**Background**
A vehicle plant runs several assembly lines that each need one heavy special part brought and set into a fixture. Hoists and fixed robots serve one station only. The plant wants a driverless battery vehicle with a six-axis arm and a gripper that serves them all. It repairs its machines itself, so it wants full drawings, arm included. This is a premium machine: uptime matters more than price.

**Goals**
- Lift and place parts of up to 60 kg. Each part has two parallel faces, 60 to 260 mm apart, with two holes in each (11 mm wide, 15 mm deep, 70 mm apart). Its centre of mass lies in the middle of the four holes.
- Reach 2,500 mm from the arm's first axis to its wrist, and set parts down 800 mm ahead of the vehicle at heights of 700 to 1,200 mm.
- Place within 1 mm, although the vehicle may stop 10 mm off.
- Travel in any direction, turn on the spot, and reach 1 m/s.
- Work four hours between charges.
- Keep hold of the part when power fails.

**Constraints**
- Doors are 1,500 mm wide and 2,400 mm high; parking bays are 3,100 mm long.
- The floor carries 3,500 kg, load included. Steps of 5 mm are crossed head-on; stations are smooth. Indoors, dry.
- The plant's charging system is 96 V; allow for 20 kW of peak drive power.
- Tool face to ISO 9409-1-100-6-M8.
- Safety to ISO 3691-4 and ISO 10218. The arm must not reach anyone during travel.
- The outer frame must stand a person's push of 300 N at its top.
- Six vehicles a year, from a builder of special machines with a welding and machining shop. No dies or moulds can be paid for, and each vehicle is fitted by hand.

# The design

**What sets the sizes**

Two cases govern. At full reach, the part, gripper and arm load the shoulder with an estimated 3,700 N m and the elbow with 1,270 N m. In travel, about 3,060 kg has to cross a 5 mm step. The doors then limit how the arm folds.

A complete bought arm would save work, but comes without the drawings that the plant wants. I design the arm's structure and buy its motors, reducers and controls.

**Moving sideways over floor steps**

Steered drives must swivel before each sideways move, and a wheel 290 mm across and 144 mm wide sweeps a 324 mm circle. Four Mecanum wheels of that size need no steering and fit in rockers 190 mm wide.

They do need all four wheels on the floor, so each sits in a sprung rocker, whose pivot lies 205 mm along the vehicle from the axle. A swing of 2° each way gives 7 mm at the wheel. The spring gives 135 N/mm × 23 mm = 3.1 kN, and the lever of 411 to 205 mm makes that 6.2 kN at the wheel.

Each 1.5 kW motor drives through a 40:1 planetary gearbox. Four wheels at 185 N m push with 4 × 185 / 0.145 = 5.1 kN. Lifting an axle with half the weight onto a 5 mm step takes about 0.27 × 15 kN = 4.1 kN. For such a moment the motors' peak of 460 N m a wheel would give 12.7 kN.

**A soft vehicle under a long arm**

Those springs would spoil the placing. From upright to full stretch, the arm moves 3,700 / 1.74 / 2 = 1.06 kN onto each front wheel. At 540 N/mm it sinks 2 mm, the rear rises as much, and the tool drops about 6 mm.

Jacking legs would cure this but add four drives. I put a lockable hydraulic damper beside each spring instead. It is open in travel and shut without current. With its mounts it should give about 35 kN/mm, against the spring's 0.135.

**Where the arm stands**

Folded, with the link 62° above level, the jaws reach 1,334 mm ahead of the first axis. An arm near the front would therefore travel with its gripper outside. I place the axis 1,550 mm behind the front, which leaves 190 mm for the part behind the light curtain.

The folded elbow stands about 2,290 mm high. With the foot on the deck, 166 mm higher, the same fold would miss the 2,400 mm door. The foot therefore sits in a well, on a 45 mm steel seat welded between the hull's webs and milled afterwards.

Three cabinets form a U behind the arm. Their corners stand 391 mm from the first axis. A shoulder motor of the long type would reach 468 mm from the arm's centre plane; the short type ends at 355 mm. Its rim turns at 385 mm, so the motor passes them by 6 mm, to be gauged, as the column turns.

**Torque along the arm**

A motor in line with its joint would block the cables. In the first four axes a spur stage drives a hollow cycloidal reducer, and the harness runs through bores of 62, 62, 44 and, inside A4's liner, 35 mm.

- A1 and A2: 26 N m × 3.5 × 53 is 4,820 N m before losses, rated at 4,000. A2 needs 3,700.
- A3: 11 × 3.5 × 43 is 1,655 N m, rated at 1,400. It needs 1,270.
- A4 and A5: rated at 260 and 285 N m. The part takes 60 × 9.81 × 0.302 = 178 N m; hand and gripper bring that to about 235.
- A6: rated at 105 N m; the part is centred on it.

The A4 reducer's bearing carries everything beyond it, an estimated 915 N m at rest. At 3 g that is 2,750 of its 3,300 N m.

**Castings, plate and bar for six a year**

Sand casting needs only patterns and core boxes, and gives hollow links that hide the cables. Base, column and link are ductile iron, for stiffness near the shoulder. Elbow, forearm, wrist and hand are aluminium A356, because their weight loads every joint behind them. At its slimmest the link is 154 × 102 mm with 8 mm walls. If A2's whole 9,000 N m peak acted there, a square-cornered box would see 57 MPa; the rounded corners raise that somewhat. The castings need draft, core openings and 4 mm of stock on machined faces.

The hull is laser-cut S355 plate, 8 mm in the skin, welded; threads and pin bores are cut after welding. Cabinets are folded 2 mm sheet. The roll flange and the gear cases are turned or milled from aluminium, the tool flange from C45 steel. Gears are hobbed from 16MnCr5 and case-hardened. The covers of elbow and wrist are printed in nylon powder, which needs no mould.

**Holding the part without power**

Friction pads alone would let a part slip in a hard stop. Two 10 mm pins in each jaw enter the part's holes by 11 mm, so it hangs by form. At 3 g, evenly shared, each of the four carries 60 × 29.4 / 4 = 0.44 kN.

A left- and right-hand Tr16×4 screw moves both jaws on profile rails. It is self-locking, so the grip stays when the current goes. The pads open to 321 mm, the pin ends to 299 mm, and the pads close to 39 mm. A camera on the gripper finds the fixture and takes up the stopping error.

**Power and people**

Two 48 V, 210 Ah packs in series give 96 V and 20 kWh. They lie low in the side bays, under the tread plates. Lifting at top speed on A2 and A3 takes (3,700 + 1,270) × 2.97 / 0.83 = 17.8 kW; the inverter gives 20 kVA at peak. Wheels and arm never run together.

Posts, clear panels and a light curtain enclose the folded arm. The wheels are enabled only with the arm stowed and the curtain clear. At a station the wheels are braked and four laser scanners guard the arm's reach.

**Cables that turn with the joints**

The harness starts at one plug behind the base and is left loose between ties, so that no run twists more than 300° a metre. A 36 mm hose outside the forearm feeds the gripper. It hangs in one loop that can be replaced without opening the arm.

**Assembly and service**

Hull first, then the rockers from below, the batteries, scanners and strips. The arm is built aside with its gripper, lowered whole onto two dowels and held by four M20 screws. Wired cabinets, posts and panels follow. Doors open on both sides and at the rear. Gauge seats across each joint let the plant re-master an axis after a repair. A hand-operated release lifts one brake at a time.

**Check against the brief**

- 60 kg: within rated torque by the estimated masses, with only 8% spare at A2, so to be tested with a full load. A2 holds rated torque continuously up to 97°/s; its 170°/s is for single moves.
- Part faces of 60 to 260 mm: met, 39 to 299 mm.
- Reach: met, 175 + 1,290 + 1,035 = 2,500 mm. With the gripper pointing down and the part's holes 1,200 mm high, they can lie about 835 mm ahead of the scanners, the vehicle's foremost point. 800 mm holds while they lie at most 135 mm above a 1,200 mm seat; the part's size is to be asked.
- Placing within 1 mm: not shown. The pins' play alone is 0.5 mm each way; camera, joint and damper errors are to be added up, then tested.
- Any direction, turning on the spot: met. Speed: met, 1.1 m/s.
- 5 mm steps: met on travel and push; ride to be tested. The wheels' side plates clear the floor by only 9 mm.
- Four hours: to be tested. At 80% discharge the average draw may be 4 kW.
- Grip without power: met at rest, with the screw's lead angle 5.2° and its friction angle 5.9° at 0.1. Under vibration: to be tested.
- Doors and bay: met, 1,297 mm wide, 2,300 high and 2,797 long.
- Mass: about 3,060 of 3,500 kg loaded, an estimate to be weighed.
- 96 V: met. 20 kW peak: not shown. 20 kVA gives it only at a power factor of 1; the peak kW of inverter and 12 kVA arm controller must be confirmed, then tested under load.
- Tool face: met, six M8 on 100 mm.
- 300 N push: met; 496 N m at a post's root gives 28 MPa there and about 63 MPa in its foot plate. If a strip of the 8 mm deck only as wide as the foot, less its holes, took it all, it would see 290 MPa, under the 355 of S355.
- Safety standards, and the guarding of the arm in travel: to be assessed on the first vehicle.
- Six a year without dies or moulds: met. Cost: not costed.
- Uptime: open until reducer, gear and bearing lives are worked out. Full drawings: still to be issued.

Three weak spots stay open. The jaws move at 6 mm/s, so a full stroke takes over 20 s. The hose is too short for A4 and A6 to use their full ranges, so the controller must limit both; the model's axis limits don't yet. Cabinets and posts leave the low arm only a forward sector. Whether stroke time and sector suit its stations is for the plant to say.

design.py (build123d, millimetres) builds the pieces and their assembly, and ends with product, the parts list, where each made piece names the folder of its shop programs. Its other words: bodies: what moves as one, the first standing still; joins: how the copies of a body hold; joints: a tree, each at 0 in the pose drawn; stops: copies that meet at the end of a range; loops: pins that close a linkage; couples: gears, screws, belts and cables; rolls: how it runs on the floor; springs: their two ends; cables: drawn only; order: each copy with the way it comes from, and how far; show: about six seconds of the product at work; along: threaded on before the wire is fixed; yearly: how many are made in a year; spec: the ratings, loads, sizes and flows of such a product; drives: what moves each axis; tools: tool points with their payload. Part 1 of 7:

FILE: design.py
"""Omnidirectional battery vehicle with a six-axis arm of 2,500 mm reach and a two-jaw gripper."""
import functools
import math
from bisect import bisect
from itertools import accumulate
from types import SimpleNamespace as Sizes

from build123d import *


# ---------------------------------------------------------------- screws (ISO 4762, ISO 7380, ISO 273)
# Cap screws are of class 12.9. All screws in the arm, the gripper and the running gear are set with medium thread locker.
PITCH = {3: 0.5, 4: 0.7, 5: 0.8, 6: 1, 8: 1.25, 10: 1.5, 12: 1.75, 16: 2, 20: 2.5}
CLINCH_D = 6.4  # hole for a self-clinching nut M5
CLEAR = {3: 3.4, 4: 4.5, 5: 5.5, 6: 6.6, 8: 9, 10: 11, 12: 13.5, 16: 17.5, 20: 22}
CAP_HEAD = {3: (5.5, 2.5), 4: (7, 3), 5: (8.5, 4), 6: (10, 5), 8: (13, 6), 10: (16, 8), 12: (18, 10), 16: (24, 14), 20: (30, 17)}  # head, socket
BUTTON_HEAD = {4: (7.6, 2.2, 2.5), 5: (9.5, 2.75, 3), 6: (10.5, 3.3, 4)}  # head, height, socket
COUNTERBORE = {4: 8.5, 5: 10, 6: 11, 8: 15, 12: 20}
# fits, on the diameter
BEARING_FIT, BUSH_FIT = 0.015, 0.05  # interference: a ball bearing in its bored seat, a bush in its reamed seat
KEYED_PLAY = 0.02  # of a keyed hub: it is pushed on cold by hand, and the screw in the shaft's end clamps it against the collar
PILOT_PLAY, SPIGOT_PLAY, SLIP = 0.06, 0.06, 0.04  # play: a bought unit's pilot and a made spigot in their seats (H7/h7), a keyed shaft in its socket or a bearing in a sliding seat
WIDE_PLAY = 0.2  # of the two large spigots in milled bores; neither sets the centre distance of gears
DOWELS = {6: 16, 8: 20, 10: 30}  # ISO 2338: diameter and length; half of it is pressed in. Where a pilot or another dowel centres the piece, a diamond pin clocks it


def ring(radius, count, start=0.0):
    """Points evenly spaced on a circle."""
    return [polar(radius, start + 360 * k / count) for k in range(count)]


def polar(radius, angle):
    return radius * math.cos(math.radians(angle)), radius * math.sin(math.radians(angle))


def grid(xs, ys):
    return [(x, y) for x in xs for y in ys]


def both(value):
    return -value, value


def shifted(points, dx, dy=0):
    return [(x + dx, y + dy) for x, y in points]


def seat(origin, normal, x_dir=(1, 0, 0)):
    """A face that something is fastened to; its normal points away from the piece."""
    return Plane(origin, x_dir=x_dir, z_dir=normal)


# ---------------------------------------------------------------- hull (the front is at -x)
HALF_L, HALF_W, KEEL, DECK, SKIN = 1350, 570, 50, 546, 8
INNER_L, INNER_W, UNDER_DECK, BELLY = HALF_L - SKIN, HALF_W - SKIN, DECK - SKIN, KEEL + SKIN
ARCH = Sizes(inner=625, outer=1195, top=340, r=45)
NOTCH = Sizes(long=88, low=118, high=312)
WEB_Y, WEB_T, BULKHEAD_X, RIB_XS = 265, 10, 612, (-325, -155)
WELL = Sizes(front=-790, floor=346, t=4)
SEAT_T, SEAT_CUT, SEAT_PAD, SEAT_PORT = 45, 3, 500, (515, 180)  # the pad under the arm is milled flat after welding
TUNNEL_D, TUNNEL_Z, TUNNEL_YS, BAY_PORT = 90, 250, (-200, 0, 200), (420, 490)  # cable ways
BAY_D, STRIP_D, SENSOR_D, POST_D = 70, 10, 24, 40  # cable holes
BAY_VENTS = grid((330, BAY_PORT[0], 510), BAY_PORT[1:]) + grid((330, 460), (105,))  # they air the battery bays
HATCH = (-600, 380, 292, 545)
TREAD = Sizes(x0=-642, x1=400, y0=272, y1=562, t=4, pitch=48, lug=(22, 22, 2.5), corner=3, field=(20, 4))  # square studs on their corners, in staggered rows; field: half pitches from the middle
TREAD_BOLTS = grid((-632, 390), (330, 504))
HOOD = Sizes(half=300, t=3, outline=[(-800, 0), (-880, 114), (-1170, 114), (-1310, 0)])
BUMPER_Z, BUMPER_H, BUMPER_DEEP, LIGHT_Z, LIGHT_H = 443, 30, 22, 403, 26
STRIP_LEAD = -1230
FLOOR_LAMP = Sizes(long=1000, wide=20, t=8, y=540)
MARKERS, SIGHT_HOLES = [(-179, 507), (331, 507)], [(-222, 507), (370, 507)]
PANEL_TAB = (-370, 564)
CHARGE = Sizes(w=250, h=172, t=10, z=254, bolts=grid(both(110), both(71)))
SCANNER_SHIFT, SCANNER_REACH, SCANNER_BOLTS, SCANNER_PORT, SCANNER_Z, CORNER_T = 21, 80, grid(both(20), (215, 280)), 248, 135, 8
SHELF_T = 6
# M20 threads, flush with the deck, for the eye bolts DIN 580 (1200 kg each) by which a spreader frame lifts the vehicle. Their blocks are welded into the corners
# of webs and bulkheads, the front ones under the deck, which is tapped with them. A toe jack goes under the ends of the bulkheads
LIFT_BLOCK = Sizes(long=100, wide=40, high=50, thread=20)
FRONT_EYE = (-BULKHEAD_X - WEB_T - LIFT_BLOCK.long / 2, WEB_Y + WEB_T + LIFT_BLOCK.wide / 2)
REAR_EYE = (BULKHEAD_X - LIFT_BLOCK.long / 2, WEB_Y - LIFT_BLOCK.wide / 2)
# A saddle on the cross member reaches toward the column and carries the two channels of the stow sensor. About its front end: foot, where it is welded; tip, how low its sides end
STOW = Sizes(at=(-205, -50), long=121, wide=140, high=36, foot=54, tip=14, t=4)
STOW_SENSOR = Sizes(long=60, side=40, plug=26, places=grid((87,), both(40)), bolts=grid(both(18), (0,)))
STOW_PORT = (-250, -110)

# ---------------------------------------------------------------- running gear (u runs from the axle toward the vehicle's end, z from the axle)
WHEEL_X, WHEEL_Y, WHEEL_R, WHEEL_W = 870, 465, 145, 144
ROLLERS, ROLLER_R, ROLLER_END, ROLLER_HALF, ROLLER_PIN = 9, 29, 20, 68, 10  # the barrels follow the wheel's circle
WHEEL_PLATE_R = 136
ROCKER = Sizes(back=-173, front=167, low=-40, high=170, toe=244, toe_top=20, toe_t=15, t=10, inner=370, outer=560, swing=2)
PIVOT, PIN_D, BUSH_D, LUG_T = (-205, 75), 25, 32, 20
EAR_YS, LUG_YS = (399.5, 520.5), (374, 546)
# The pivot pin is stepped. Its screw clamps the inner lug alone, against the pin's shoulder, and its head stands clear of the outer lug of the widest fork
PIN_SPIGOT, PIN_PROUD = 20, 5
PIVOT_BUSH, PIVOT_SHIM = (PIN_D, BUSH_D, LUG_T, 39, 3.5), (PIN_D + 0.1, 35, 1.8)  # the shims are picked for each welded fork, 0 to 4 a side
SPRING_U, SPRING_D, SPRING_WIRE, SPRING_FITTED, SPRING_FREE, SPRING_COILS = 206, 70, 12, 180, 203, 8  # 135 N/mm: 6.2 kN at the wheel, at ride height
CROSS_TUBE = Sizes(side=80, wall=5, z=WHEEL_R + ROCKER.toe_top + SPRING_FITTED)
STOP_Z, STOP_BAR, STOP_RING = -15, Sizes(w=80, t=12, y=368, low=76), (36, 50, 14)  # the ring lies between the cheek and a collar of the lower damper pin
# A damper beside each spring; its valve is open only while the vehicle travels. Shut, it gives 60 kN/mm, and about 35 with its pins and their plates,
# so that the arm works from a stiff hull
DAMPER = Sizes(y=329.5, top=325, d=44, piston=32, rod=14, eye=16, eye_d=34)
# Each eye hangs on a stepped pin. Its spigot stands in a reamed hole, and an M10 draws its shoulder with 43 kN onto the plate, which a welded block backs.
# The lower shoulder stays shut up to 250 N m; the damper's 5 kN give 203 N m, which is 45 MPa in the pin
DAMPER_PIN, DAMPER_BLOCK = Sizes(d=20, shoulder=36, collar=40, spigot=9, end_play=0.4), Sizes(long=50, wide=40, high=30, thread=10)
EYE_SCREW = (-132, -10)
BOSS_D = 76
GEARBOX = Sizes(flange=160, flange_t=14, pilot=100, body=120, long=112, bolts=ring(70, 4), shaft=40, end=135, key=12, ratio=40)
WHEEL_FROM = WHEEL_Y - WHEEL_W // 2 - ROCKER.inner  # along the axle, from the gearbox's face
BEARING_FROM, BEARING_6205, PIN_WASHER = 188, (25, 52, 15), (10.5, 36, 6)

# ---------------------------------------------------------------- posts and clear panels
TOP = 2200
POST = Sizes(foot=226, top=120, deep=80, t=5, high=TOP - DECK)
POST_BOLTS, POST_PORT, POST_FOOT_T = [(40, 530), (90, 530), (40, 462), (180, 462)], (150, 525), 12  # x from the front
STATION = Sizes(x=106, z=456, w=110, h=177, bolts=grid(both(40), both(70)), buttons=((0, -20), (0, 32)))
BACK_BOX = Sizes(x=106, w=94, low=380, high=645, deep=66, t=2)
CURTAIN = Sizes(x=27, z=819, long=1518, brackets=grid((37,), both(586)))
CURTAIN_BOLTS = [at for dz in both(14) for at in shifted(CURTAIN.brackets, 0, dz)]
POST_EDGE = Sizes(y=532, wide=44, deep=36, long=1630, lead=42)
PANEL_T, PANEL_LAP, PANEL_REAR, PANEL_ZS = 6, 27, 443, range(30, 1591, 195)

# ---------------------------------------------------------------- cabinets
CABINET = Sizes(front=418, back=325, middle=650, t=2, floor=4, roof=47, eave=22)
CABINET_L, CABINET_X, CABINET_H = HALF_L - CABINET.front, (HALF_L + CABINET.front) / 2, TOP - 5 - DECK
CABINET_BOLTS, CABINET_PORT = grid((CABINET_X - 400, CABINET_X + 400), (385, 520)), (CABINET_X, 460)
MIDDLE_PORT, PORT_D = (740, 150), 90
# Two fans blow cool air from the foot of the middle compartment into the power cabinet; it leaves at the top, under the roof fan
FAN = Sizes(side=120, deep=38, hole=114, places=grid(both(150), (72,)), bolts=grid(both(52.5), both(52.5)), outlet=(150, 46), outlet_z=1574)
DOOR = Sizes(x=875, z=1372, w=830, rear_w=560, h=1552, deep=18, lap=28, lock_in=58, lock_z=623, hinge_z=580, swing={"near": 173, "far": 177, "rear": 181})
SEAL = Sizes(wide=12, t=6, gap=4, out=1.5)  # foam on the frame, squeezed to the gap by the door's edge
REAR_FRAME_X, HINGE_SIDE = HALF_L - 4, 6
PANEL = Sizes(x=1138, z=1497, w=245, h=510, t=3, window=(210, 476), bolts=grid(both(114), both(246)))
SCREENS = {"Touch screen": ((2, 154), 188, 132), "Battery display": ((28, -37), 123, 127)}
BUTTONS = {"White button": [(-78, -156)], "Red button": [(-26, -156)], "Amber button": [(26, -156)], "Green button": [(78, -156)],
           "Selector": [(-70, 5), (-70, -69)], "Key switch": [(62, -212)], "Stop button": [(-45, -212)]}
BUTTON_HOLE = 22.3  # IEC 60947-5-1
STOP_COLLAR = (BUTTON_HOLE, 60, 1)
BACK_PLATE = Sizes(w=760, h=1400, z=1380, deep=28, t=5)
# what the back plates carry: name: (width, height, depth, places)
POWER_UNITS = {"Wheel drive": (80, 260, 170, [(x, 250) for x in (-240, -120, 0, 120)]), "Contactor": (70, 110, 90, [(x, -250) for x in (-105, -15, 75, 320)]),
               "Main fuse": (60, 160, 60, [(-320, -250)]), "Branch fuses": (110, 110, 60, [(-215, -250)]), "Converter": (130, 220, 110, [(200, -250)]), "Brake resistor": (90, 320, 60, [(270, 250)])}
CONTROL_UNITS = {"Vehicle computer": (260, 200, 90, [(-180, 300)]), "Radio": (120, 150, 50, [(-180, 580)]), "Safety controller": (270, 110, 110, [(-180, 0)]), "Terminal rail": (420, 60, 50, [(-100, -300)]),
                 "Safety relay": (70, 110, 110, [(160, 0)]), "Brake release": (140, 180, 80, [(220, -300)])}
# The inverter and the arm controller go in through the rear door: their toes slide under a hook, and their terminals are on top.
RACK = Sizes(x=1070, y=128, long=420, foot=488, wide=240, high=950, bolts=grid((228,), both(90)))
STAY = Sizes(y=60, t=20, foot=36, lip=26, gap=8.6, high=28)
PACK = Sizes(x=-110, y=418, long=900, foot=972, wide=244, high=430, bolts=grid(both(470), both(80)))
FOOT_PLATE = 8  # of the racks and packs
COOLER = Sizes(x=972, long=375, wide=400, high=100, bolts=grid(both(165), both(178)))
BEACON, ANTENNA = (32, 70), (52, 36)  # radius, height
BEACON_X, ANTENNA_AT, ROOF_BOLTS = 705, (560, -430), [(0, -22), (0, 22)]

# ---------------------------------------------------------------- arm: axes (X forward, Y to the arm's left, Z up)
ARM_X, ARM_Z = 200, 380  # A1 and the base face on the vehicle
SHOULDER_OUT, SHOULDER_UP = 175, 575
LINK_LENGTH, ELBOW_OFFSET, FOREARM_LENGTH, HAND_LENGTH = 1290, 50, 1035, 185
POSE = {"A1": 0, "A2": -26, "A3": 49, "A4": 0, "A5": -23, "A6": 0}
LIMITS = {"A1": (-185, 185), "A2": (-175, 60), "A3": (-120, 170), "A4": (-180, 180), "A5": (-125, 125), "A6": (-350, 350)}
STOCK = 4  # on the machined faces of castings

# servo motors: the shaft points along +z from the flange face; end: the thread in it, DIN 332
LARGE_MOTOR = Sizes(side=180, corner=232, flange=16, pcd=200, screw=12, tapped=False, pilot=130, shaft=35, out=79, key=10, key_long=36, end=12, stator=220, brake=50, cap=38)
SHOULDER_MOTOR = Sizes(side=180, corner=232, flange=16, pcd=200, screw=12, tapped=False, pilot=130, shaft=35, out=46, key=10, key_long=28, end=12, stator=180, brake=34, cap=18)
MEDIUM_MOTOR = Sizes(side=130, corner=166, flange=12, pcd=145, screw=8, tapped=False, pilot=110, shaft=19, out=40, key=6, key_long=28, end=6, stator=128, brake=34, cap=22)
SMALL_MOTOR = Sizes(side=80, corner=84, flange=12, pcd=50, screw=5, tapped=True, pilot=36, shaft=12, out=34, key=4, key_long=20, end=4, stator=96, brake=26, cap=18)
HAND_MOTOR = Sizes(side=70, corner=92, flange=8, pcd=80, screw=5, tapped=False, pilot=50, shaft=12, out=24, key=4, key_long=10, end=None, stator=78, brake=22, cap=16)
WHEEL_MOTOR = Sizes(side=110, corner=146, flange=12, pcd=130, screw=8, tapped=False, pilot=95, shaft=19, out=36, key=6, key_long=22, end=None, stator=132, brake=36, cap=24)
MOTOR_PILOT = 3
# what holds a hub on a shaft, by the thread in its end: the thread's depth, the washer with its sizes, the screw with its length
SHAFT_ENDS = {4: Sizes(deep=10, washer="End washer 4", sizes=(4.3, 16, 1.5), screw="Button screw", long=10), 6: Sizes(deep=16, washer="End washer 6", sizes=(6.6, 22, 2), screw="Button screw", long=16),
              12: Sizes(deep=28, washer="Bonded seal", sizes=(12.7, 18, 1.5), screw="Screw", long=None)}

# hollow cycloidal reducers with their spur stage: z = 0 is the seat, the output looks along +z; pin: the dowels that clock them; sunk: the heads of the case's screws;
# socket: where the pinion's sealed socket ends, from the motor's flange; lead_in: its cone, which leads the seal on and lies under the hob's run-out; end_screw: the length of the screw that holds such a pinion
LARGE_DRIVE = Sizes(flange=336, flange_t=25, sunk=0, body=286, back=262, depth=95, rise=50, output=256, case=(156, 12, 12), out=(92, 12, 16), out_deep=30, pin=8, sleeve=116, end=105, hub=(50, 4, 8),
                    spigot=78, tube=70, bore=62, tube_end=155, seal=(70, 90, 10), ratio=53, module=2, gear=84, pinion=24, face=30, motor=LARGE_MOTOR, motor_at=235, socket=81, lead_in=3, end_screw=60,
                    lid=Sizes(r=140, shift=12, high=58, screw=6, bolts=ring(118, 6, 30), pins=ring(118, 2, 120), plugs=ring(120, 2, 72)))
SHOULDER_DRIVE = Sizes(**vars(LARGE_DRIVE) | dict(motor=SHOULDER_MOTOR, motor_at=198, socket=54, lead_in=12, end_screw=45))
MEDIUM_DRIVE = Sizes(flange=242, flange_t=20, sunk=0, body=202, back=200, depth=55, rise=40, output=180, case=(111, 12, 10), out=(60, 12, 12), out_deep=24, pin=8, sleeve=86, end=66, hub=(36, 4, 6),
                     spigot=56, tube=50, bore=44, tube_end=98, seal=(50, 72, 8), ratio=43, module=1.5, gear=84, pinion=24, face=20, motor=MEDIUM_MOTOR, motor_at=105, socket=None, end_screw=None,
                     lid=Sizes(r=80, high=50, screw=5, bolts=ring(73, 6, 30), pins=ring(73, 2, 120), plugs=grid((-20,), both(54))))
# The A4 unit's crossed roller bearing carries all beyond it: 915 N m at rest with 60 kg, 2450 at A3's peak torque and 2750 at 3 g, of 3300. Its flange lies inside the lip of the roll housing.
SMALL_DRIVE = Sizes(flange=200, flange_t=14, sunk=6.5, body=172, back=170, depth=37, rise=30, output=150, case=(93, 12, 6), out=(62, 8, 8), out_deep=16, pin=6, sleeve=76, end=41, hub=(32, 4, 4),
                    spigot=52, tube=45, bore=38, tube_end=74, seal=(45, 62, 8), ratio=31, module=1.25, gear=72, pinion=24, face=14, motor=SMALL_MOTOR, motor_at=79, socket=None, end_screw=None, lid=None)
# Each spur stage runs in gear oil ISO VG 150 in a closed case of its own, apart from the cables: 0.25 l at A1 and A2, 0.1 l at A3, 0.25 l at A4.
# Shaft seals run on the cable tubes and the pinions, the motors have their own, and the flat joints are closed with anaerobic flange sealant.
OIL_PLUG, PLUG_ACCESS = (10, 1, 8), 16  # DIN 906: thread, pitch, length; the capped holes that reach them at A1 and A2
GEAR_GAP, LID_SINK = 2, 12
BEARING_61909, PINION_SEAL = (45, 68, 12), (55, 70, 8)
PINION_CAP = Sizes(d=92, t=14, pilot=68, bolts=ring(40, 4, 45))
MOTOR_O_RING = Sizes(bore=44, cord=3, squeezed=2.3)  # round the A3 pinion's port, under the motor's spigot
# compact cycloidal reducers of the wrist
PITCH_DRIVE = Sizes(flange=152, flange_t=10, body=124, depth=26, output=104, case=(69, 12, 5), out=(38, 8, 8), pin_at=(38, 0), shaft=12, end=4, ratio=50)
FLANGE_DRIVE = Sizes(flange=124, flange_t=12, body=96, depth=35, rise=25, output=80, case=(55.5, 8, 5), out=(23, 8, 6), pin_at=(33, 0), out_deep=12, ratio=70)
BACKLASH = 0.1


def centres(drive):
    return drive.module * (drive.gear + drive.pinion) / 2


def bolts(pattern):
    """The points of a bolt circle (radius, count, thread), none of them on the x axis."""
    return ring(pattern[0], pattern[1], 180 / pattern[1])


def pin_in(pattern):
    """The place of the dowel in a bolt circle."""
    return [(pattern[0], 0)]


def motor_bolts(motor):
    return ring(motor.pcd / 2, 4, 45)


# base
FOOT, FOOT_T, FOOT_BOLTS = 470, 30, grid(both(200), both(200))  # four M20 on a 400 square
FOOT_PINS, PIN_HOLE = [(0, 218), (0, -218)], 12.3  # pins of 12, with play in the foot for their pitch
FOOT_EYES = grid(both(212), both(160))  # M16, for the eye bolts that lift the folded arm
DRAINS = ring(170, 4, 45)  # they also take the screws of the milling fixture
BASE_R, BASE_H, BASE_SEAT, BASE_FLOOR = 228, 176, 130, 28
BASE_PINS = [(-LARGE_DRIVE.out[0], 0)]
BASE_PAD, BASE_PORT = 240, (60, 56)  # the face for the junction box; the cable port's diameter and height
BOX_BOLTS = grid(both(122), (50, 130))
BOX_SEAT = seat((-BASE_PAD, 0, 0), (-1, 0, 0), (0, -1, 0))
BOX = Sizes(long=150, wide=210, low=20, high=245, wall=4, shelf=150)
HARNESS_PLUG = Sizes(z=68, out=80, long=94, wide=82, socket=35, hood=80, bolts=grid(both(55), both(32.5)))  # heavy-duty connector of size 32 B
BOARD, BOARD_T, BOARD_HOLES = (150, 100), 2, grid(both(68), both(44))
BRAKE_PLUGS, BOARD_INLETS, HAND_INLET = grid(range(-50, 51, 20), (38,)), grid((-10, 18, 45), (-39,)), (-2, -16)

# column
COLUMN_SEAT, SKIRT_R, SKIRT_TOP, COLUMN_WALL, HEAD_FLANGE = 180, 224, 345, 11, 32
HEAD_R, HEAD_FAR, HEAD_NEAR = 172, -75, -75 + SHOULDER_DRIVE.motor_at
CHEEK, CHEEK_FLOOR, CHEEK_INSIDE, HEAD_DRAFT = HEAD_NEAR + STOCK, 115, 103, 2  # the near side of the head: its ribs, the floor between them, and the wall's inner face
A2_MOTOR_ANGLE = 35
A1_SEAT = seat((0, 0, COLUMN_SEAT), (0, 0, -1), (-1, 0, 0))
A2_SEAT = seat((SHOULDER_OUT, HEAD_FAR, SHOULDER_UP), (0, -1, 0), (polar(1, 180 - A2_MOTOR_ANGLE)[0], 0, polar(1, A2_MOTOR_ANGLE)[1]))
A1_MOTOR_SEAT = seat((-centres(LARGE_DRIVE), 0, COLUMN_SEAT + LARGE_DRIVE.motor_at), (0, 0, 1))
HEAD_SEAT = seat((SHOULDER_OUT, HEAD_NEAR, SHOULDER_UP), (0, 1, 0), (-1, 0, 0))  # x runs rearward, y up
FLOOR_SEAT = HEAD_SEAT.offset(CHEEK_FLOOR - HEAD_NEAR)
A2_MOTOR_AT = polar(centres(LARGE_DRIVE), A2_MOTOR_ANGLE)
A2_MOTOR_SEAT = HEAD_SEAT.shift_origin(HEAD_SEAT.from_local_coords(A2_MOTOR_AT))
A2_PAD = Sizes(side=210, r=12, at=(12, 12))  # what is milled for the motor; it runs out at the top and the rear
CHEEK_PORT, RESOLVER_AT = (62, -162), (135, -145)
RESOLVER_BOLTS, RESOLVER_FOOT = shifted(grid((-25, 20), (0,)), *RESOLVER_AT), 9
PINION_PORT, A1_PAD_EDGE, A1_PAD_DEEP = 62, 92, 34
A1_ACCESS, A1_ACCESS_Z = LARGE_DRIVE.lid.plugs[1:], 354  # A1 is filled and sucked empty from above
A2_ACCESS = [polar(math.hypot(x, y), A2_MOTOR_ANGLE + math.degrees(math.atan2(y, x))) for x, y in LARGE_DRIVE.lid.plugs]
# The head's outline, as circles (x, z, radius): in the parting, and as it has drawn in at the cheek and at the far side.
HEAD_WAIST = [(SHOULDER_OUT, SHOULDER_UP, HEAD_R), (178, 580, 169), (35, 696, 45), (30, 330, 40), (90, 350, 80)]
HEAD_CHEEK = [(140, 570, 125), (215, 684, 50), (33, 694, 42), (24, 335, 33), (70, 350, 52)]
HEAD_BACK = [(SHOULDER_OUT, SHOULDER_UP, HEAD_R), (178, 580, 169), (82, 636, 80), (42, 330, 32), (76, 350, 58)]
# the two sunk panels of the cheek, which leave a ridge along its edge and a rib beside the motor
CHEEK_PANELS = [[(197, 486, 7), (220, 560, 27), (220, 684, 27)], [(113, 410, 30), (142, 460, 22), (156, 522, 12), (-40, 522, 12), (-40, 392, 12)]]
NECK_ROWS = [(318, -120, 206, -134, 196, 2.3, 0), (338, -92, 204, -106, 170, 2.5, 0), (360, -64, 212, -88, 144, 2.8, 0), (386, -36, 228, -76, 121, 3, 0), (425, 0, 240, -62, 96, 3, 0)]
NECK_ROOM = [(306, -110, 197, -125, 186, 2.3, 0), (329, -83, 194, -97, 160, 2.5, 0), (352, -55, 201, -78, 132, 2.8, 0), (378, -27, 214, -66, 106, 3, 0), (420, 12, 226, -52, 84, 3, 0)]
# Two ribs run down each side of the skirt and end in bosses; crest: (distance from the parting, height)
SKIRT_RIB = Sizes(xs=both(85), r=8, boss=13, z=276, crest=[(60, 411), (100, 391), (140, 368), (186, 348), (215, 324)])
# They also take the screws of the milling fixture
SKIRT_VENTS, RIB_VENTS, CHEEK_VENTS = grid(both(45), both(178)), grid(SKIRT_RIB.xs, (SKIRT_RIB.z,)), [(100, -83)]

# link: rows along it, (x, low, high, inner side, outer side, fullness, parting)
LINK_FACE, LINK_PARTING, LINK_WALL, HUB_FLOOR = 125, 190, 8, 25
LINK_ROWS = [(70, -138, 138, 134, 250, 4, 190), (200, -116, 116, 134, 250, 4, 190), (340, -100, 100, 136, 248, 3.5, 190), (650, -89, 89, 138, 244, 3.5, 190),
             (1020, -77, 77, 138, 240, 3.5, 190), (1140, -82, 82, 136, 238, 3.5, 190), (1240, -98, 98, 134, 236, 4, 190)]
LOWER_HUB = Sizes(x=0, r=165, top=262, opening=226, cover=270, drive=LARGE_DRIVE, bolts=ring(124, 6, 30))
UPPER_HUB = Sizes(x=LINK_LENGTH, r=124, top=248, opening=150, cover=194, drive=MEDIUM_DRIVE, bolts=ring(86, 6, 30))
LINK_PLANE = seat((0, 0, 0), (0, -1, 0))  # z runs outward from the arm's middle plane
HUB_COVER_T, PILOT_DEEP = 3, 3
CORE_VENTS = grid((300, 1110), both(40))  # they also take the screws of the milling fixture
STOP_LUG = Sizes(x0=188, x1=240, half=40, root=146, top=102)
BUFFER = Sizes(d=30, high=20, y=-116, beyond=2)  # on the column: it catches the lug so many degrees beyond A2's forward limit
BUFFER_SEAT = Plane(Pos(SHOULDER_OUT, BUFFER.y, SHOULDER_UP) * Rot(0, LIMITS["A2"][1] + BUFFER.beyond, 0) * Pos((STOP_LUG.x0 + STOP_LUG.x1) / 2, 0, -STOP_LUG.half - BUFFER.high) * Rot(1, 0, 0))  # as cast, with draft

# elbow housing
ELBOW_FAR, ELBOW_NEAR, ELBOW_FRONT, ELBOW_WALL = -85, 110, 230, 9
ELBOW_ROWS = [(-188, -46, 66, -128, 48, 4, 0), (-184, -64, 84, -142, 61, 4, 0), (-172, -85, 105, -153, 73, 4, 0), (-150, -103, 122, -159, 80, 4, 0), (-108, -116, 132, -160, 84, 4, 0),
              (0, -130, 136, -160, 87, 4, 0), (60, -116, 140, -156, 88, 4, 0), (125, -80, 148, -140, 92, 3.4, 0), (185, -61, 156, -118, 103, 2.5, 0), (234, -58, 158, -108, 108, 2, 0)]
SIDE_WALL, ELBOW_PAD = 12, (112, 216, -20, 106, 18)  # the flat near side, and the step on it: x0, x1, z0, z1, corner radius
ELBOW_PLANE = seat((0, 0, 0), (0, -1, 0))
A3_SEAT = seat((0, ELBOW_FAR, 0), (0, -1, 0), (-1, 0, 0))
SIDE_SEAT = seat((0, ELBOW_NEAR, 0), (0, 1, 0), (-1, 0, 0))  # x runs rearward, y up
# The opening for the A3 gear case and motor, as circles on the side seat. Its cover is a dome, which draws in to a round crown over the motor; rise: (height, share drawn in)
ELBOW_OPENING, ELBOW_RIM = [(81, 0, 86), (104, 60, 42), (0, 7, 93)], 15
ELBOW_COVER = Sizes(crown=[(81, 0, 64), (86, 12, 55), (74, 1, 60)], rise=[(0, 0), (26, 0.07), (51, 0.21), (73, 0.4), (88, 0.6), (96, 0.8), (100, 1)], wall=3.5, foot=8, well=11, boss=17)
ELBOW_COVER_SPOTS = [(ELBOW_OPENING[k], angle) for k, angle in ((0, -80), (0, -10), (1, 70), (2, 115), (2, 180), (2, 245))]
ELBOW_COVER_BOLTS = [shifted([polar(r + ELBOW_RIM / 2, angle)], x, y)[0] for (x, y, r), angle in ELBOW_COVER_SPOTS]
ELBOW_VENTS = grid((-20, 70), (20,))  # in the rear wall; they also take the screws of the milling fixture
SPLITTER_BOLTS, SPLITTER_PORT, SPLITTER_WAY = [(-135, 5), (-195, 5)], (-165, 5), 16
CUP_R, CUP_SEAT, CUP_SPIGOT, CUP_BOLTS, CUP_PINS = 105, 305, 168, ring(93, 12)[1:], [polar(93, 45)]  # no screw where the A4 motor passes
# The A4 motor stands wholly beside the cable tube, in a pocket of the elbow's wall. A liner leads the cables past its flange, and passes a plug of 22 beside a cable of 10
ROLL_MOTOR_AT, MOTOR_POCKET, ROLL_LINER = (centres(SMALL_DRIVE), 0), Sizes(play=1.5, long=160, wall=6, bulge=40), (35, SMALL_DRIVE.bore - 0.1, 140)
FRONT_SEAT = seat((ELBOW_FRONT, 0, ELBOW_OFFSET), (1, 0, 0), (0, 1, 0))
A4_SEAT = FRONT_SEAT.offset(CUP_SEAT - ELBOW_FRONT)

# forearm
TUBE_FROM, TUBE_TO, TUBE_WALL, TUBE_FLANGE, TUBE_END = 352, 790, 7, 11, 18
BELL_FROM, BELL_R, BELL_BORE = 321, 104, 193  # the tube widens to a bell, which covers the roll flange
TUBE_OUTLINE = [(84, 379), (81, 450), (66, 600), (66, 660), (63, 720)]  # radius, place
SCALLOP = Sizes(d=50, long=20, foot=84.5)  # a disc cutter sinks each screw of the bell down to this radius
TUBE_SEAM, TUBE_SCOOP = Sizes(at=745, r=61.5, half=3), Sizes(at=697, r=62, ball=220)  # a groove all round, and a shallow scoop in each side; r: their floors
TUBE_BOLTS, TUBE_PINS, TUBE_PILOT, TUBE_PORT = ring(90, 8, 22.5), [(88, 0)], 150, 66
SCALLOPS = ring(SCALLOP.foot + SCALLOP.d / 2, 8, 22.5)
WRIST_BOLTS, WRIST_PINS, WRIST_PILOT, WRIST_PORT = ring(44, 8, 22.5), ring(44, 2), 73, 44  # the two pins back up the screws' friction against A4's torque
WRIST_WASHER, WASHER_SEAT = (8.4, 16, 1.6), 105
BAND_EYE, BAND_ANGLE, HOSE_D = 116, -34, 36
BANDS = {"Hose band": Sizes(at=630, wide=34, r=66), "Hose strap": Sizes(at=782, wide=14, r=62.3)}
HOLDER_PITCH, HOLDER_H = 28, 44

# wrist and hand, about A5
WRIST_REAR = TUBE_TO - FOREARM_LENGTH
WRIST_R, WRIST_REAR_R, WRIST_SIDE, WRIST_FLOOR, WRIST_SLOT, WRIST_RIM = 92, 64, 100, 78, 66, 12
BELT = Sizes(pitch=5, width=15, teeth=100, small=20, large=40, centres=174.27, at=104, tooth=1.5, land=0.57, back=1.2)  # HTD 5M
WRIST_MOTOR_PORT, MOTOR_MOUNT_T = 88, 5
MOUNT_BOLTS = grid((-118, -98), both(34))
WRIST_COVER_H, WRIST_COVER_FOOT = 22, 5
STUB_BOLTS, STUB_BORE = ring(35, 4, 45), 37  # the plug of the A6 motor passes through the stub
COUPLING = Sizes(at=(-102, 40), long=50, side=22, bolts=grid((0,), both(16)))  # of the A6 motor's leads, under the left cover
HAND_R, HAND_SIDE, NOSE_R, NOSE_END, HAND_RECESS, HAND_PORT = 72, 63, 64, 135, 52, 61
NOSE_SEAT = seat((NOSE_END, 0, 0), (1, 0, 0), (0, 1, 0))
TOOL_D, TOOL_PILOT, TOOL_BOLTS, TOOL_PIN = 125, 63, ring(50, 6, 30), (50, 0)  # ISO 9409-1-100-6-M8

# Mastering: at A2 = -90, A3 = 90 and the other axes at 0, two reamed seats line up across each joint and take the pins of a gauge.
GAUGE_D, GAUGE_DEEP, SHOULDER_GAUGE, ROLL_GAUGE = 6, 5, 3, 75
CARTRIDGE_SEAT = Plane(Pos(SHOULDER_OUT, HEAD_FAR + 18, SHOULDER_UP) * Rot(0, 90 - SHOULDER_GAUGE, 0)).offset(HEAD_R - 0.5)  # the column's seat for A2 is a steel cartridge


def radial(r, angle, z):
    """A spot on the rim of a round piece."""
    return seat((*polar(r, angle), z), (*polar(1, angle), 0), (0, 0, 1))


GAUGE_SEATS = {
    "Base": [radial(BASE_R, 0, BASE_H - 16)], "Column": [radial(SKIRT_R - 2, 0, 219)],
    "Link": [Plane(Pos(0, -140, 0) * Rot(0, 180 - SHOULDER_GAUGE, 0)).offset(LOWER_HUB.r - 3), seat((LINK_LENGTH + UPPER_HUB.r - 3, -140, 0), (1, 0, 0), (0, 1, 0))],
    "Elbow housing": [seat((0, -24, 135), (0, 0, 1))], "Roll housing": [radial(CUP_R, ROLL_GAUGE, 60)], "Forearm": [seat((TUBE_FROM + 2, *polar(BELL_R - 0.5, ROLL_GAUGE)), (0, *polar(1, ROLL_GAUGE)))],
    "Wrist housing": [seat((0, 72, WRIST_R + 3), (0, 0, 1))], "Hand": [seat((0, 52, HAND_R - 2), (0, 0, 1)), seat((NOSE_END - 10, 0, NOSE_R), (0, 0, 1))],
    "Tool flange": [radial(TOOL_D / 2, 90, 4)]}

# gripper, from the tool flange
ADAPTER_H, ADAPTER_BOLTS, ADAPTER_PINS = 40, ring(27, 4, 45), [(27, 0)]
BEAM_HALF, BEAM_H, BEAM_DEEP, BEAM_WALL, BEAM_WEB, BEAM_LAND, END_T = 210, 122, 55, 8, 14, 2, 15
# Each jaw runs on two blocks of profile rails of size 15, which lie against the flanks of a land on the beam's web. 60 kg at 3 g, 120 mm beyond the pins, put 2.2 kN on a block
# of 24 kN; the motor's peak on one jaw tips each of its blocks with 97 of 175 N m
RAIL = Sizes(z=35, long=418, wide=15, high=13, waist=12, bolts=grid(range(-180, 181, 60), (0,)), sink=5.3, thread=11)
GUIDE = Sizes(high=28, wide=34, long=64.4, steel=47, gap=3, bolts=grid(both(13), both(13)), thread=6)
JAW_W, JAW_AT, JAW_STROKE, JAW_TIP = 65, 145, (-61, 80), 135
LEAD_X, LEAD_D, LEAD_PITCH, JOURNAL_D = 73, 16, 4, 12  # Tr16x4
# The screw is located at its free end, by a double-row angular contact bearing 3200 that takes 6.5 kN along it either way; the motor's peak gives 4.4.
# At the motor's end it floats in a bush
BEARING_3200, BEARING_SPACER, LEAD_LOCKNUT = (10, 30, 14), (10, 16, 6), Sizes(d=18, high=8, pitch=1)
BEARING_END_T, BEARING_COVER = BEARING_SPACER[2] + BEARING_3200[2], Sizes(side=44, t=4, bore=24, bolts=grid(both(15), both(15)))
# The camera looks down through its ring light. A block on the beam's back carries the module and the end of the hose.
CAMERA = Sizes(x=82, long=46, wide=54, high=56, light=80, light_high=58, bolts=grid((0,), both(48)))
CARRIER = Sizes(y=150, wide=72, low=-24, t=25, sunk=8, bolts=grid(both(18), (24,)))  # about its middle, seen from behind
MODULE = Sizes(wide=46, low=58, high=160, deep=36, bolts=grid(both(15), (50,)))
CLAMP_Z = -6
CLAMP_BOLTS = grid(both(HOLDER_PITCH), (CLAMP_Z,))
SCREW_BUSH = (JOURNAL_D, 16, 12)
JAW_MOTOR_BOLTS, JAW_MOTOR_SINK, JAW_SHAFT = grid(both(16), (0,)), 5, 8
JAW_MOTOR = Sizes(back=62, case=24, d=42, long=110)  # it lies behind the beam, and its flat gear case reaches round the end


# ================================================================ features
LOW = (Align.CENTER, Align.CENTER, Align.MIN)
HIGH = (Align.CENTER, Align.CENTER, Align.MAX)


def block(x0, x1, y0, y1, z0, z1, mode=Mode.ADD):
    with Locations(((x0 + x1) / 2, (y0 + y1) / 2, (z0 + z1) / 2)):
        Box(abs(x1 - x0), abs(y1 - y0), abs(z1 - z0), mode=mode)


def boss(plane, points, d, height):
    """Round bosses that stand on a plane."""
    with Locations(plane), Locations(*points):
        Cylinder(d / 2, height, align=LOW)


def holes(plane, points, d, depth):
    """Flat-ended holes that go into a plane."""
    with Locations(plane), Locations(*points):
        Cylinder(d / 2, depth, align=HIGH, mode=Mode.SUBTRACT)


def bore(plane, d, depth):
    holes(plane, [(0, 0)], d, depth)


def dowel_holes(plane, points, d):
    holes(plane, points, d, DOWELS[d] / 2 + 1)


def gauge_seats(name):
    for spot in GAUGE_SEATS[name]:
        bore(spot.offset(2), GAUGE_D, GAUGE_DEEP + 2)


def face_off(plane, d, at=(0, 0), stock=3 * STOCK):
    """Takes the casting's stock off a round face."""
    holes(plane.offset(stock), [at], d, stock)


def level(z):
    return Plane.XY.offset(z)


def broken(profile):
    """A turned profile (r, z) whose corners (r, z, chamfer) are broken."""
    points = []
    for k, corner in enumerate(profile):
        if len(corner) == 2:
            points.append(corner)
            continue
        for other in (profile[k - 1], profile[(k + 1) % len(profile)]):
            share = corner[2] / math.dist(other[:2], corner[:2])
            points.append((corner[0] + (other[0] - corner[0]) * share, corner[1] + (other[1] - corner[1]) * share))
    return points


def turned(profile, plane=Plane.XY, mode=Mode.ADD):
    """Revolves a profile about the plane's normal."""
    with BuildSketch(Plane(plane.origin, x_dir=plane.x_dir, z_dir=-plane.y_dir)) as outline:
        Polygon(*broken(profile), align=None)
    revolve(outline.sketch, Axis(plane.origin, plane.z_dir), mode=mode)


def turned_round(profile, plane=Plane.XY, mode=Mode.ADD):
    """Revolves a profile whose corners (r, z, radius) are rounded."""
    with BuildSketch(Plane(plane.origin, x_dir=plane.x_dir, z_dir=-plane.y_dir)) as outline:
        Polygon(*(corner[:2] for corner in profile), align=None)
        for r, z, radius in (corner for corner in profile if len(corner) == 3):
            fillet(outline.vertices().sort_by_distance((r, z, 0))[0], radius)
    revolve(outline.sketch, Axis(plane.origin, plane.z_dir), mode=mode)


def patch(x0, x1, y0, y1, radius=0, mode=Mode.ADD):
    """A rectangle in a sketch, by its edges."""
    with Locations(((x0 + x1) / 2, (y0 + y1) / 2)):
        if radius:
            RectangleRounded(abs(x1 - x0), abs(y1 - y0), radius, mode=mode)
        else:
            Rectangle(abs(x1 - x0), abs(y1 - y0), mode=mode)


def pierce(points, d):
    with Locations(*points):
        Circle(d / 2, mode=Mode.SUBTRACT)


def hull(circles, plane=Plane.XY):
    """The outline stretched round circles (x, y, radius), listed anticlockwise."""
    spans = []
    for a, b in zip(circles, circles[1:] + circles[:1]):
        angle = math.degrees(math.atan2(b[1] - a[1], b[0] - a[0]) - math.acos((a[2] - b[2]) / math.dist(a[:2], b[:2])))
        spans.append((a, b, angle))
    rim = lambda c, angle: Vector(c[0], c[1]) + Vector(*polar(c[2], angle))
    edges = []
    for (a, b, angle), (_, _, following) in zip(spans, spans[1:] + spans[:1]):
        edges.append(Edge.make_line(rim(a, angle), rim(b, angle)))
        edges.append(Edge.make_three_point_arc(rim(b, angle), rim(b, angle + (following - angle) % 360 / 2), rim(b, following)))
    return plane * Face(Wire(edges))


def rounded_box(x0, x1, y0, y1, radius, inset=0):
    """The corner circles of a rounded rectangle, for hull."""
    return [(x, y, radius - inset) for x, y in ((x1 - radius, y0 + radius), (x1 - radius, y1 - radius), (x0 + radius, y1 - radius), (x0 + radius, y0 + radius))]


def blend(start, end, share, inset=0):
    """The circles of an outline that lies part of the way from one to another."""
    between = [[u + (v - u) * share for u, v in zip(a, b)] for a, b in zip(start, end)]
    return [(x, y, radius - inset) for x, y, radius in between]


def drafted(circles, plane, high, draft=3):
    """A pad that stands on a plane and narrows as it rises; under the plane it widens, as a pocket does from its floor."""
    inset = high * math.tan(math.radians(draft))
    return loft([hull(circles, plane), hull(blend(circles, circles, 0, inset), plane.offset(high))], mode=Mode.PRIVATE)


def teeth(module, count):
    """The outline of an involute spur gear of 20 degrees, with a tooth on +x."""
    pitch_r = module * count / 2
    base_r, tip_r, root_r = pitch_r * math.cos(math.radians(20)), pitch_r + module, pitch_r - 1.25 * module
    involute = lambda r: math.degrees(math.tan(a := math.acos(base_r / r)) - a)
    half = lambda r: 90 / count - math.degrees(BACKLASH / 2 / pitch_r) + involute(pitch_r) - involute(max(r, base_r))
    low_r, edges = max(base_r, root_r), []
    for k in range(count):
        at = lambda r, side, step=0: Vector(*polar(r, (k + step) * 360 / count + side * half(r)))
        flank = (low_r, (low_r + tip_r) / 2, tip_r)
        if low_r > root_r:
            edges += [Edge.make_line(at(root_r, side), at(low_r, side)) for side in (-1, 1)]
        edges += [Edge.make_three_point_arc(*(at(r, side) for r in flank)) for side in (-1, 1)]
        edges += [Edge.make_three_point_arc(at(tip_r, -1), at(tip_r, 0), at(tip_r, 1)), Edge.make_line(at(root_r, 1), at(root_r, -1, 1))]
    return Face(Wire(edges))


def key_top(shaft, key):
    """How far a DIN 6885 keyway reaches from the axis."""
    return shaft / 2 + {4: 1.8, 6: 2.8, 10: 3.3, 12: 3.3}[key]


def folded(path, t, radius):
    """The section of a sheet whose outer face follows a path that turns left at each bend."""
    ways = [(Vector(*b) - Vector(*a)).normalized() for a, b in zip(path, path[1:])]
    left = [Vector(-w.Y, w.X) for w in ways]
    edges, ends = [], []
    for depth in (0, t):
        here = Vector(*path[0]) + left[0] * depth
        ends.append(here)
        for k, corner in enumerate(path[1:-1]):
            centre = Vector(*corner) + (left[k] + left[k + 1]) * ((radius + t) / (1 + left[k].dot(left[k + 1])))
            a, b, c = (centre - n * (radius + t - depth) for n in (left[k], (left[k] + left[k + 1]).normalized(), left[k + 1]))
            edges += [Edge.make_line(here, a)] if (a - here).length > 1e-6 else []
            edges.append(Edge.make_three_point_arc(a, b, c))
            here = c
        ends.append(Vector(*path[-1]) + left[-1] * depth)
        edges.append(Edge.make_line(here, ends[-1]))
    return Face(Wire([*edges, Edge.make_line(ends[0], ends[2]), Edge.make_line(ends[1], ends[3])]))


def flange(a, b, height, t, radius):
    """Bends a flange up from the edge a to b of a sheet that lies on z = 0, left of that edge."""
    way = (Vector(*b) - Vector(*a)).normalized()
    inward = Vector(-way.Y, way.X)
    across = Plane(Vector(*a), x_dir=-inward, z_dir=-way)
    extrude(across * folded([(0, 0), (radius + t, 0), (radius + t, height)], t, radius), amount=math.dist(a, b), dir=way)


def tray(length, width, height, t):
    """A sheet tray about the origin, open toward +z, with relieved corners."""
    x, y = length / 2 - 2 * t, width / 2 - 2 * t
    block(-x, x, -y, y, 0, t)
    corners = [(-x, -y), (x, -y), (x, y), (-x, y)]
    for a, b in zip(corners, corners[1:] + corners[:1]):
        flange(a, b, height, t, t)


# ================================================================ lofted bodies
def section(x, y0, y1, z0, z1, n, mid, slope):
    """The outline across X at x: y0 to y1 wide at height mid, z0 to z1 high. n: 2 an ellipse, 4 nearly square. Both halves lean in from mid by slope, the draft."""
    y, half, edges = (y0 + y1) / 2, (y1 - y0) / 2, []
    for high in (z1 - mid, z0 - mid):
        lean = slope * abs(high)
        turns = [k * math.pi / 400 for k in range(401)]
        rise = [abs(math.sin(t)) ** (2 / n) if 0 < k < 400 else 0 for k, t in enumerate(turns)]
        fine = [Vector(x, y + (half - lean * r) * math.copysign(abs(math.cos(t)) ** (2 / n), math.cos(t)), mid + high * r) for t, r in zip(turns, rise)]
        run = [0, *accumulate((b - a).length for a, b in zip(fine, fine[1:]))]
        spots = [(bisect(run, s := run[-1] * k / 12) - 1, s) for k in range(1, 12)]
        points = [fine[0], *(fine[i] + (fine[i + 1] - fine[i]) * ((s - run[i]) / (run[i + 1] - run[i])) for i, s in spots), fine[-1]]
        ways = [Vector(0, -lean, way * high).normalized() * (run[-1] / 12) for way in (1, -1)]
        edges.append(Edge.make_spline(points, ways, parameters=list(range(13)), scale=False))
    return Wire(edges)


def even(rows, count=14):
    """Rows at even steps, on curves that pass through the given ones and never overshoot them."""
    steps = [max(abs(v - u) for u, v in zip(a[:5], b[:5])) for a, b in zip(rows, rows[1:])]
    rates = [[(v - u) / h for u, v in zip(a, b)] for a, b, h in zip(rows, rows[1:], steps)]
    slopes = [rates[0], *([2 * p * q / (p + q) if p * q > 0 else 0 for p, q in zip(a, b)] for a, b in zip(rates, rates[1:])), rates[-1]]
    out = []
    for i in range(count):
        s, k = i * sum(steps) / (count - 1), 0
        while k < len(steps) - 1 and s > steps[k]:
            s, k = s - steps[k], k + 1
        t, h = s / steps[k], steps[k]
        out.append([(1 + 2 * t) * (1 - t) ** 2 * a + t * (1 - t) ** 2 * h * p + t * t * (3 - 2 * t) * b + t * t * (t - 1) * h * q for a, b, p, q in zip(rows[k], rows[k + 1], slopes[k], slopes[k + 1])])
    return out


def body(rows, plane, wall=0.0, draft=2.0, count=14):
    """A smooth solid along the plane's x through rows (x, y0, y1, z0, z1, n, mid); with wall, the room inside it."""
    rows = even([(x, y0 + wall, y1 - wall, z0 + wall, z1 - wall, n, mid) for x, y0, y1, z0, z1, n, mid in rows], count)
    return Solid.make_loft([plane * section(*row, math.tan(math.radians(draft))) for row in rows])


def lined(rows, wall):
    """The rows of the room inside a body that flares steeply: the wall is measured square to its skin."""
    inner = []
    for k, (x, y0, y1, z0, z1, n, mid) in enumerate(rows):
        a, b = rows[max(k - 1, 0)], rows[min(k + 1, len(rows) - 1)]
        flare = math.atan2((b[2] - b[1] + b[4] - b[3] - a[2] + a[1] - a[4] + a[3]) / 4, b[0] - a[0])
        inset = wall * math.cos(flare)
        inner.append((x + wall * math.sin(flare), y0 + inset, y1 - inset, z0 + inset, z1 - inset, n, mid))
    return inner


# ================================================================ hull: laser-cut plates, welded
def make_side_plate():
    with BuildPart() as plate:
        with BuildSketch():
            patch(-HALF_L, HALF_L, KEEL, DECK)
            patch(PANEL_TAB[0] - 15, PANEL_TAB[0] + 15, DECK - 20, PANEL_TAB[1] + 16, 8)
            for end in (-1, 1):
                patch(end * ARCH.inner, end * ARCH.outer, -ARCH.r, ARCH.top, ARCH.r, Mode.SUBTRACT)
                patch(end * (HALF_L - NOTCH.long), end * (HALF_L + 20), NOTCH.low, NOTCH.high, mode=Mode.SUBTRACT)
            pierce(SIGHT_HOLES, 14)
            pierce([PANEL_TAB], 5)
            pierce([(STRIP_LEAD, BUMPER_Z), (STRIP_LEAD, LIGHT_Z)], STRIP_D)  # leads of the strips
        extrude(amount=SKIN)
    return plate.part


def end_plate(charging):
    with BuildPart() as plate:
        with BuildSketch():
            patch(-INNER_W, INNER_W, KEEL, DECK)
            for side in (-1, 1):
                patch(side * (HALF_W - NOTCH.long), side * HALF_W, NOTCH.low, NOTCH.high, mode=Mode.SUBTRACT)
            pierce([(0, BUMPER_Z), (0, LIGHT_Z)], STRIP_D)  # leads of the strips
            if charging:
                pierce(shifted(CHARGE.bolts, 0, CHARGE.z), 6)
                pierce([(0, CHARGE.z)], BAY_D)
        extrude(amount=SKIN)
    return plate.part


def make_front_plate():
    return end_plate(True)


def make_rear_plate():
    return end_plate(False)

def bulkhead(notched):
    with BuildPart() as plate:
        with BuildSketch():
            patch(-INNER_W, INNER_W, KEEL, UNDER_DECK)
            pierce(grid(TUNNEL_YS, (TUNNEL_Z,)), TUNNEL_D)
            pierce([(side * y, z) for side in (-1, 1) for y, z in BAY_VENTS], BAY_D)
            if notched:
                patch(-WEB_Y - WEB_T, WEB_Y + WEB_T, WELL.floor, DECK, mode=Mode.SUBTRACT)
        extrude(amount=WEB_T)
    return plate.part


def make_front_bulkhead():
    return bulkhead(True)


def make_rear_bulkhead():
    return bulkhead(False)


def make_web():
    front = WELL.front - WELL.t
    with BuildPart() as plate:
        with BuildSketch():
            Polygon((-BULKHEAD_X, BELLY), (BULKHEAD_X, BELLY), (BULKHEAD_X, UNDER_DECK), (front, UNDER_DECK), (front, WELL.floor), (-BULKHEAD_X, WELL.floor), align=None)
        extrude(amount=WEB_T)
    return plate.part


def make_rib():
    with BuildPart() as plate:
        with BuildSketch():
            patch(-WEB_Y, WEB_Y, BELLY, UNDER_DECK)
            pierce(grid(TUNNEL_YS, (TUNNEL_Z,)), TUNNEL_D)
        extrude(amount=WEB_T)
    return plate.part


def mirrored(points):
    return [(x, side * y) for side in (-1, 1) for x, y in points]


def make_belly_plate():
    with BuildPart() as plate:
        with BuildSketch():
            patch(-BULKHEAD_X, BULKHEAD_X, -INNER_W, INNER_W)
            patch(-60, 520, -190, 190, 40, Mode.SUBTRACT)  # hand hole under the arm
            pierce(mirrored(shifted(PACK.bolts, PACK.x, PACK.y)), 8)
            pierce(grid((-470, -240), (0,)), 30)  # drains
            pierce(mirrored([(FLOOR_LAMP.long / 2 - 20, FLOOR_LAMP.y)]), STRIP_D)  # leads of the floor lamps
        extrude(amount=SKIN)
    return plate.part


RACK_BOLTS = mirrored(shifted(RACK.bolts, RACK.x, RACK.y))


def make_deck_plate():
    with BuildPart() as plate:
        with BuildSketch():
            patch(-INNER_L, INNER_L, -INNER_W, INNER_W)
            patch(WELL.front, RIB_XS[0] - WEB_T / 2, -WEB_Y, WEB_Y, 4, Mode.SUBTRACT)
            patch(RIB_XS[1] + WEB_T / 2, BULKHEAD_X + 4, -WEB_Y, WEB_Y, 4, Mode.SUBTRACT)  # its round corners lie behind the lifting blocks
            for side in (-1, 1):
                patch(HATCH[0], HATCH[1], side * HATCH[2], side * HATCH[3], 4, Mode.SUBTRACT)
            pierce(mirrored(TREAD_BOLTS), 6)
            pierce(mirrored(shifted(POST_BOLTS, -HALF_L) + CABINET_BOLTS) + RACK_BOLTS, 8)
            pierce(mirrored(shifted([POST_PORT], -HALF_L)), POST_D)
            pierce(mirrored([CABINET_PORT, MIDDLE_PORT]), PORT_D)
            pierce([STOW_PORT], SENSOR_D)
            pierce(mirrored([FRONT_EYE]), LIFT_BLOCK.thread)
            pierce([(-950, 0)], PORT_D)  # airs the room under the hood
        extrude(amount=SKIN)
    return plate.part


SEAT_OUTLINE = (RIB_XS[1] + WEB_T / 2 - ARM_X, BULKHEAD_X - ARM_X, -WEB_Y, WEB_Y)
SEAT_DRAINS = grid(both(300), both(100))  # they also take the screws of the milling fixture


def seat_blank():
    with BuildPart() as plate:
        with BuildSketch():
            patch(*SEAT_OUTLINE)
            pierce([(SEAT_PORT[0] - ARM_X, SEAT_PORT[1])], PORT_D)
            pierce(FOOT_BOLTS, 20)
            pierce(FOOT_PINS, 12)
        extrude(amount=SEAT_T)
    return plate.part


def make_arm_seat():
    with BuildPart() as plate:
        add(seat_blank())
        with BuildSketch(level(SEAT_T)):
            RectangleRounded(SEAT_PAD, SEAT_PAD, 20)
        extrude(amount=-SEAT_CUT, mode=Mode.SUBTRACT)
        holes(level(SEAT_T), SEAT_DRAINS, CLEAR[6], SEAT_T)
    return plate.part


def tapped_block(sizes):
    """Sawn from flat bar, with a thread through its middle."""
    with BuildPart() as piece:
        Box(sizes.long, sizes.wide, sizes.high, align=LOW)
        bore(level(sizes.high), sizes.thread, sizes.high)
    return piece.part


def make_lifting_block():
    return tapped_block(LIFT_BLOCK)


def make_well_floor():
    with BuildPart() as sheet:
        extrude(Plane.XZ * folded([(WELL.front - WELL.t, UNDER_DECK), (WELL.front - WELL.t, WELL.floor), (RIB_XS[0] - WEB_T / 2, WELL.floor)], WELL.t, WELL.t), amount=WEB_Y, both=True)
    return sheet.part


def make_hood():
    (rear, _), crest, brow, (front, _) = HOOD.outline
    lift = lambda run: HOOD.t * math.cos(math.atan2(crest[1], run))
    with BuildPart() as sheet:
        extrude(Plane.XZ * folded([(rear, lift(rear - crest[0]) + 0.05), crest, brow, (front, lift(brow[0] - front) + 0.05)], HOOD.t, HOOD.t), amount=HOOD.half - HOOD.t, both=True)
    return sheet.part


def make_hood_cheek():
    with BuildPart() as plate:
        with BuildSketch():
            Polygon(*HOOD.outline, align=None)
        extrude(amount=HOOD.t)
    return plate.part


CORNER_W = (NOTCH.long - SKIN) * math.sqrt(2)


def make_corner_plate():
    with BuildPart() as plate:
        with BuildSketch():
            patch(-CORNER_W / 2, CORNER_W / 2, NOTCH.low, UNDER_DECK)
            pierce(shifted(SCANNER_BOLTS, SCANNER_SHIFT), CLEAR[5])
            pierce([(SCANNER_SHIFT, SCANNER_PORT)], SENSOR_D)
        extrude(amount=CORNER_T)
    return plate.part


def make_corner_shelf():
    """Closes the notch under a scanner; the origin is the hull's corner."""
    with BuildPart() as plate:
        with BuildSketch():
            Polygon((-NOTCH.long, -SKIN), (-SKIN, -NOTCH.long), (0, -NOTCH.long), (0, -30), (-NOTCH.long, 0), align=None)
            add(hull([(-50, -2, 20), (-18, -30, 18), (-6, 20, 44)]))
        extrude(amount=SHELF_T)
    return plate.part


def make_cross_tube():
    t = CROSS_TUBE
    with BuildPart() as tube:
        with BuildSketch(Plane.XZ):
            RectangleRounded(t.side, t.side, 2 * t.wall)
            RectangleRounded(t.side - 2 * t.wall, t.side - 2 * t.wall, t.wall, mode=Mode.SUBTRACT)
        extrude(amount=INNER_W, both=True)
        holes(seat((0, 0, -t.side / 2), (0, 0, -1)), [(0, 0)], 10, t.wall)  # vent
    return tube.part


def make_rack_stay():
    """A hook that stands on the deck; its lip reaches along +x."""
    s = STAY
    with BuildPart() as hook:
        with BuildSketch():
            Polygon((-s.foot, 0), (0, 0), (0, s.gap), (s.lip - 8, s.gap), (s.lip, s.gap + 3), (s.lip, s.high), (-s.foot / 2, s.high), align=None)
        extrude(amount=s.t)
    return hook.part


def make_stow_bracket():
    s, half = STOW, STOW.wide / 2
    with BuildPart() as sheet:
        extrude(Plane.YZ * folded([(half, 0), (half, s.high), (-half, s.high), (-half, 0)], s.t, s.t), amount=s.long, dir=(1, 0, 0))
        with BuildSketch(Plane.XZ):
            Polygon((s.foot, 0), (s.long, 0), (s.long, s.tip), align=None)
        extrude(amount=s.wide, both=True, mode=Mode.SUBTRACT)
        holes(level(s.high), [at for place in STOW_SENSOR.places for at in shifted(STOW_SENSOR.bolts, *place)], 5, s.t)
    return sheet.part


def tread_lugs():
    """Places and angles of the lugs, about the plate's middle."""
    along, across = TREAD.field
    return [(i * TREAD.pitch / 2, j * TREAD.pitch / 2, 45) for i in range(-along, along + 1) for j in range(-across, across + 1) if (i + j) % 2 == 0]


TREAD_MIDDLE = ((TREAD.x0 + TREAD.x1) / 2, (TREAD.y0 + TREAD.y1) / 2)
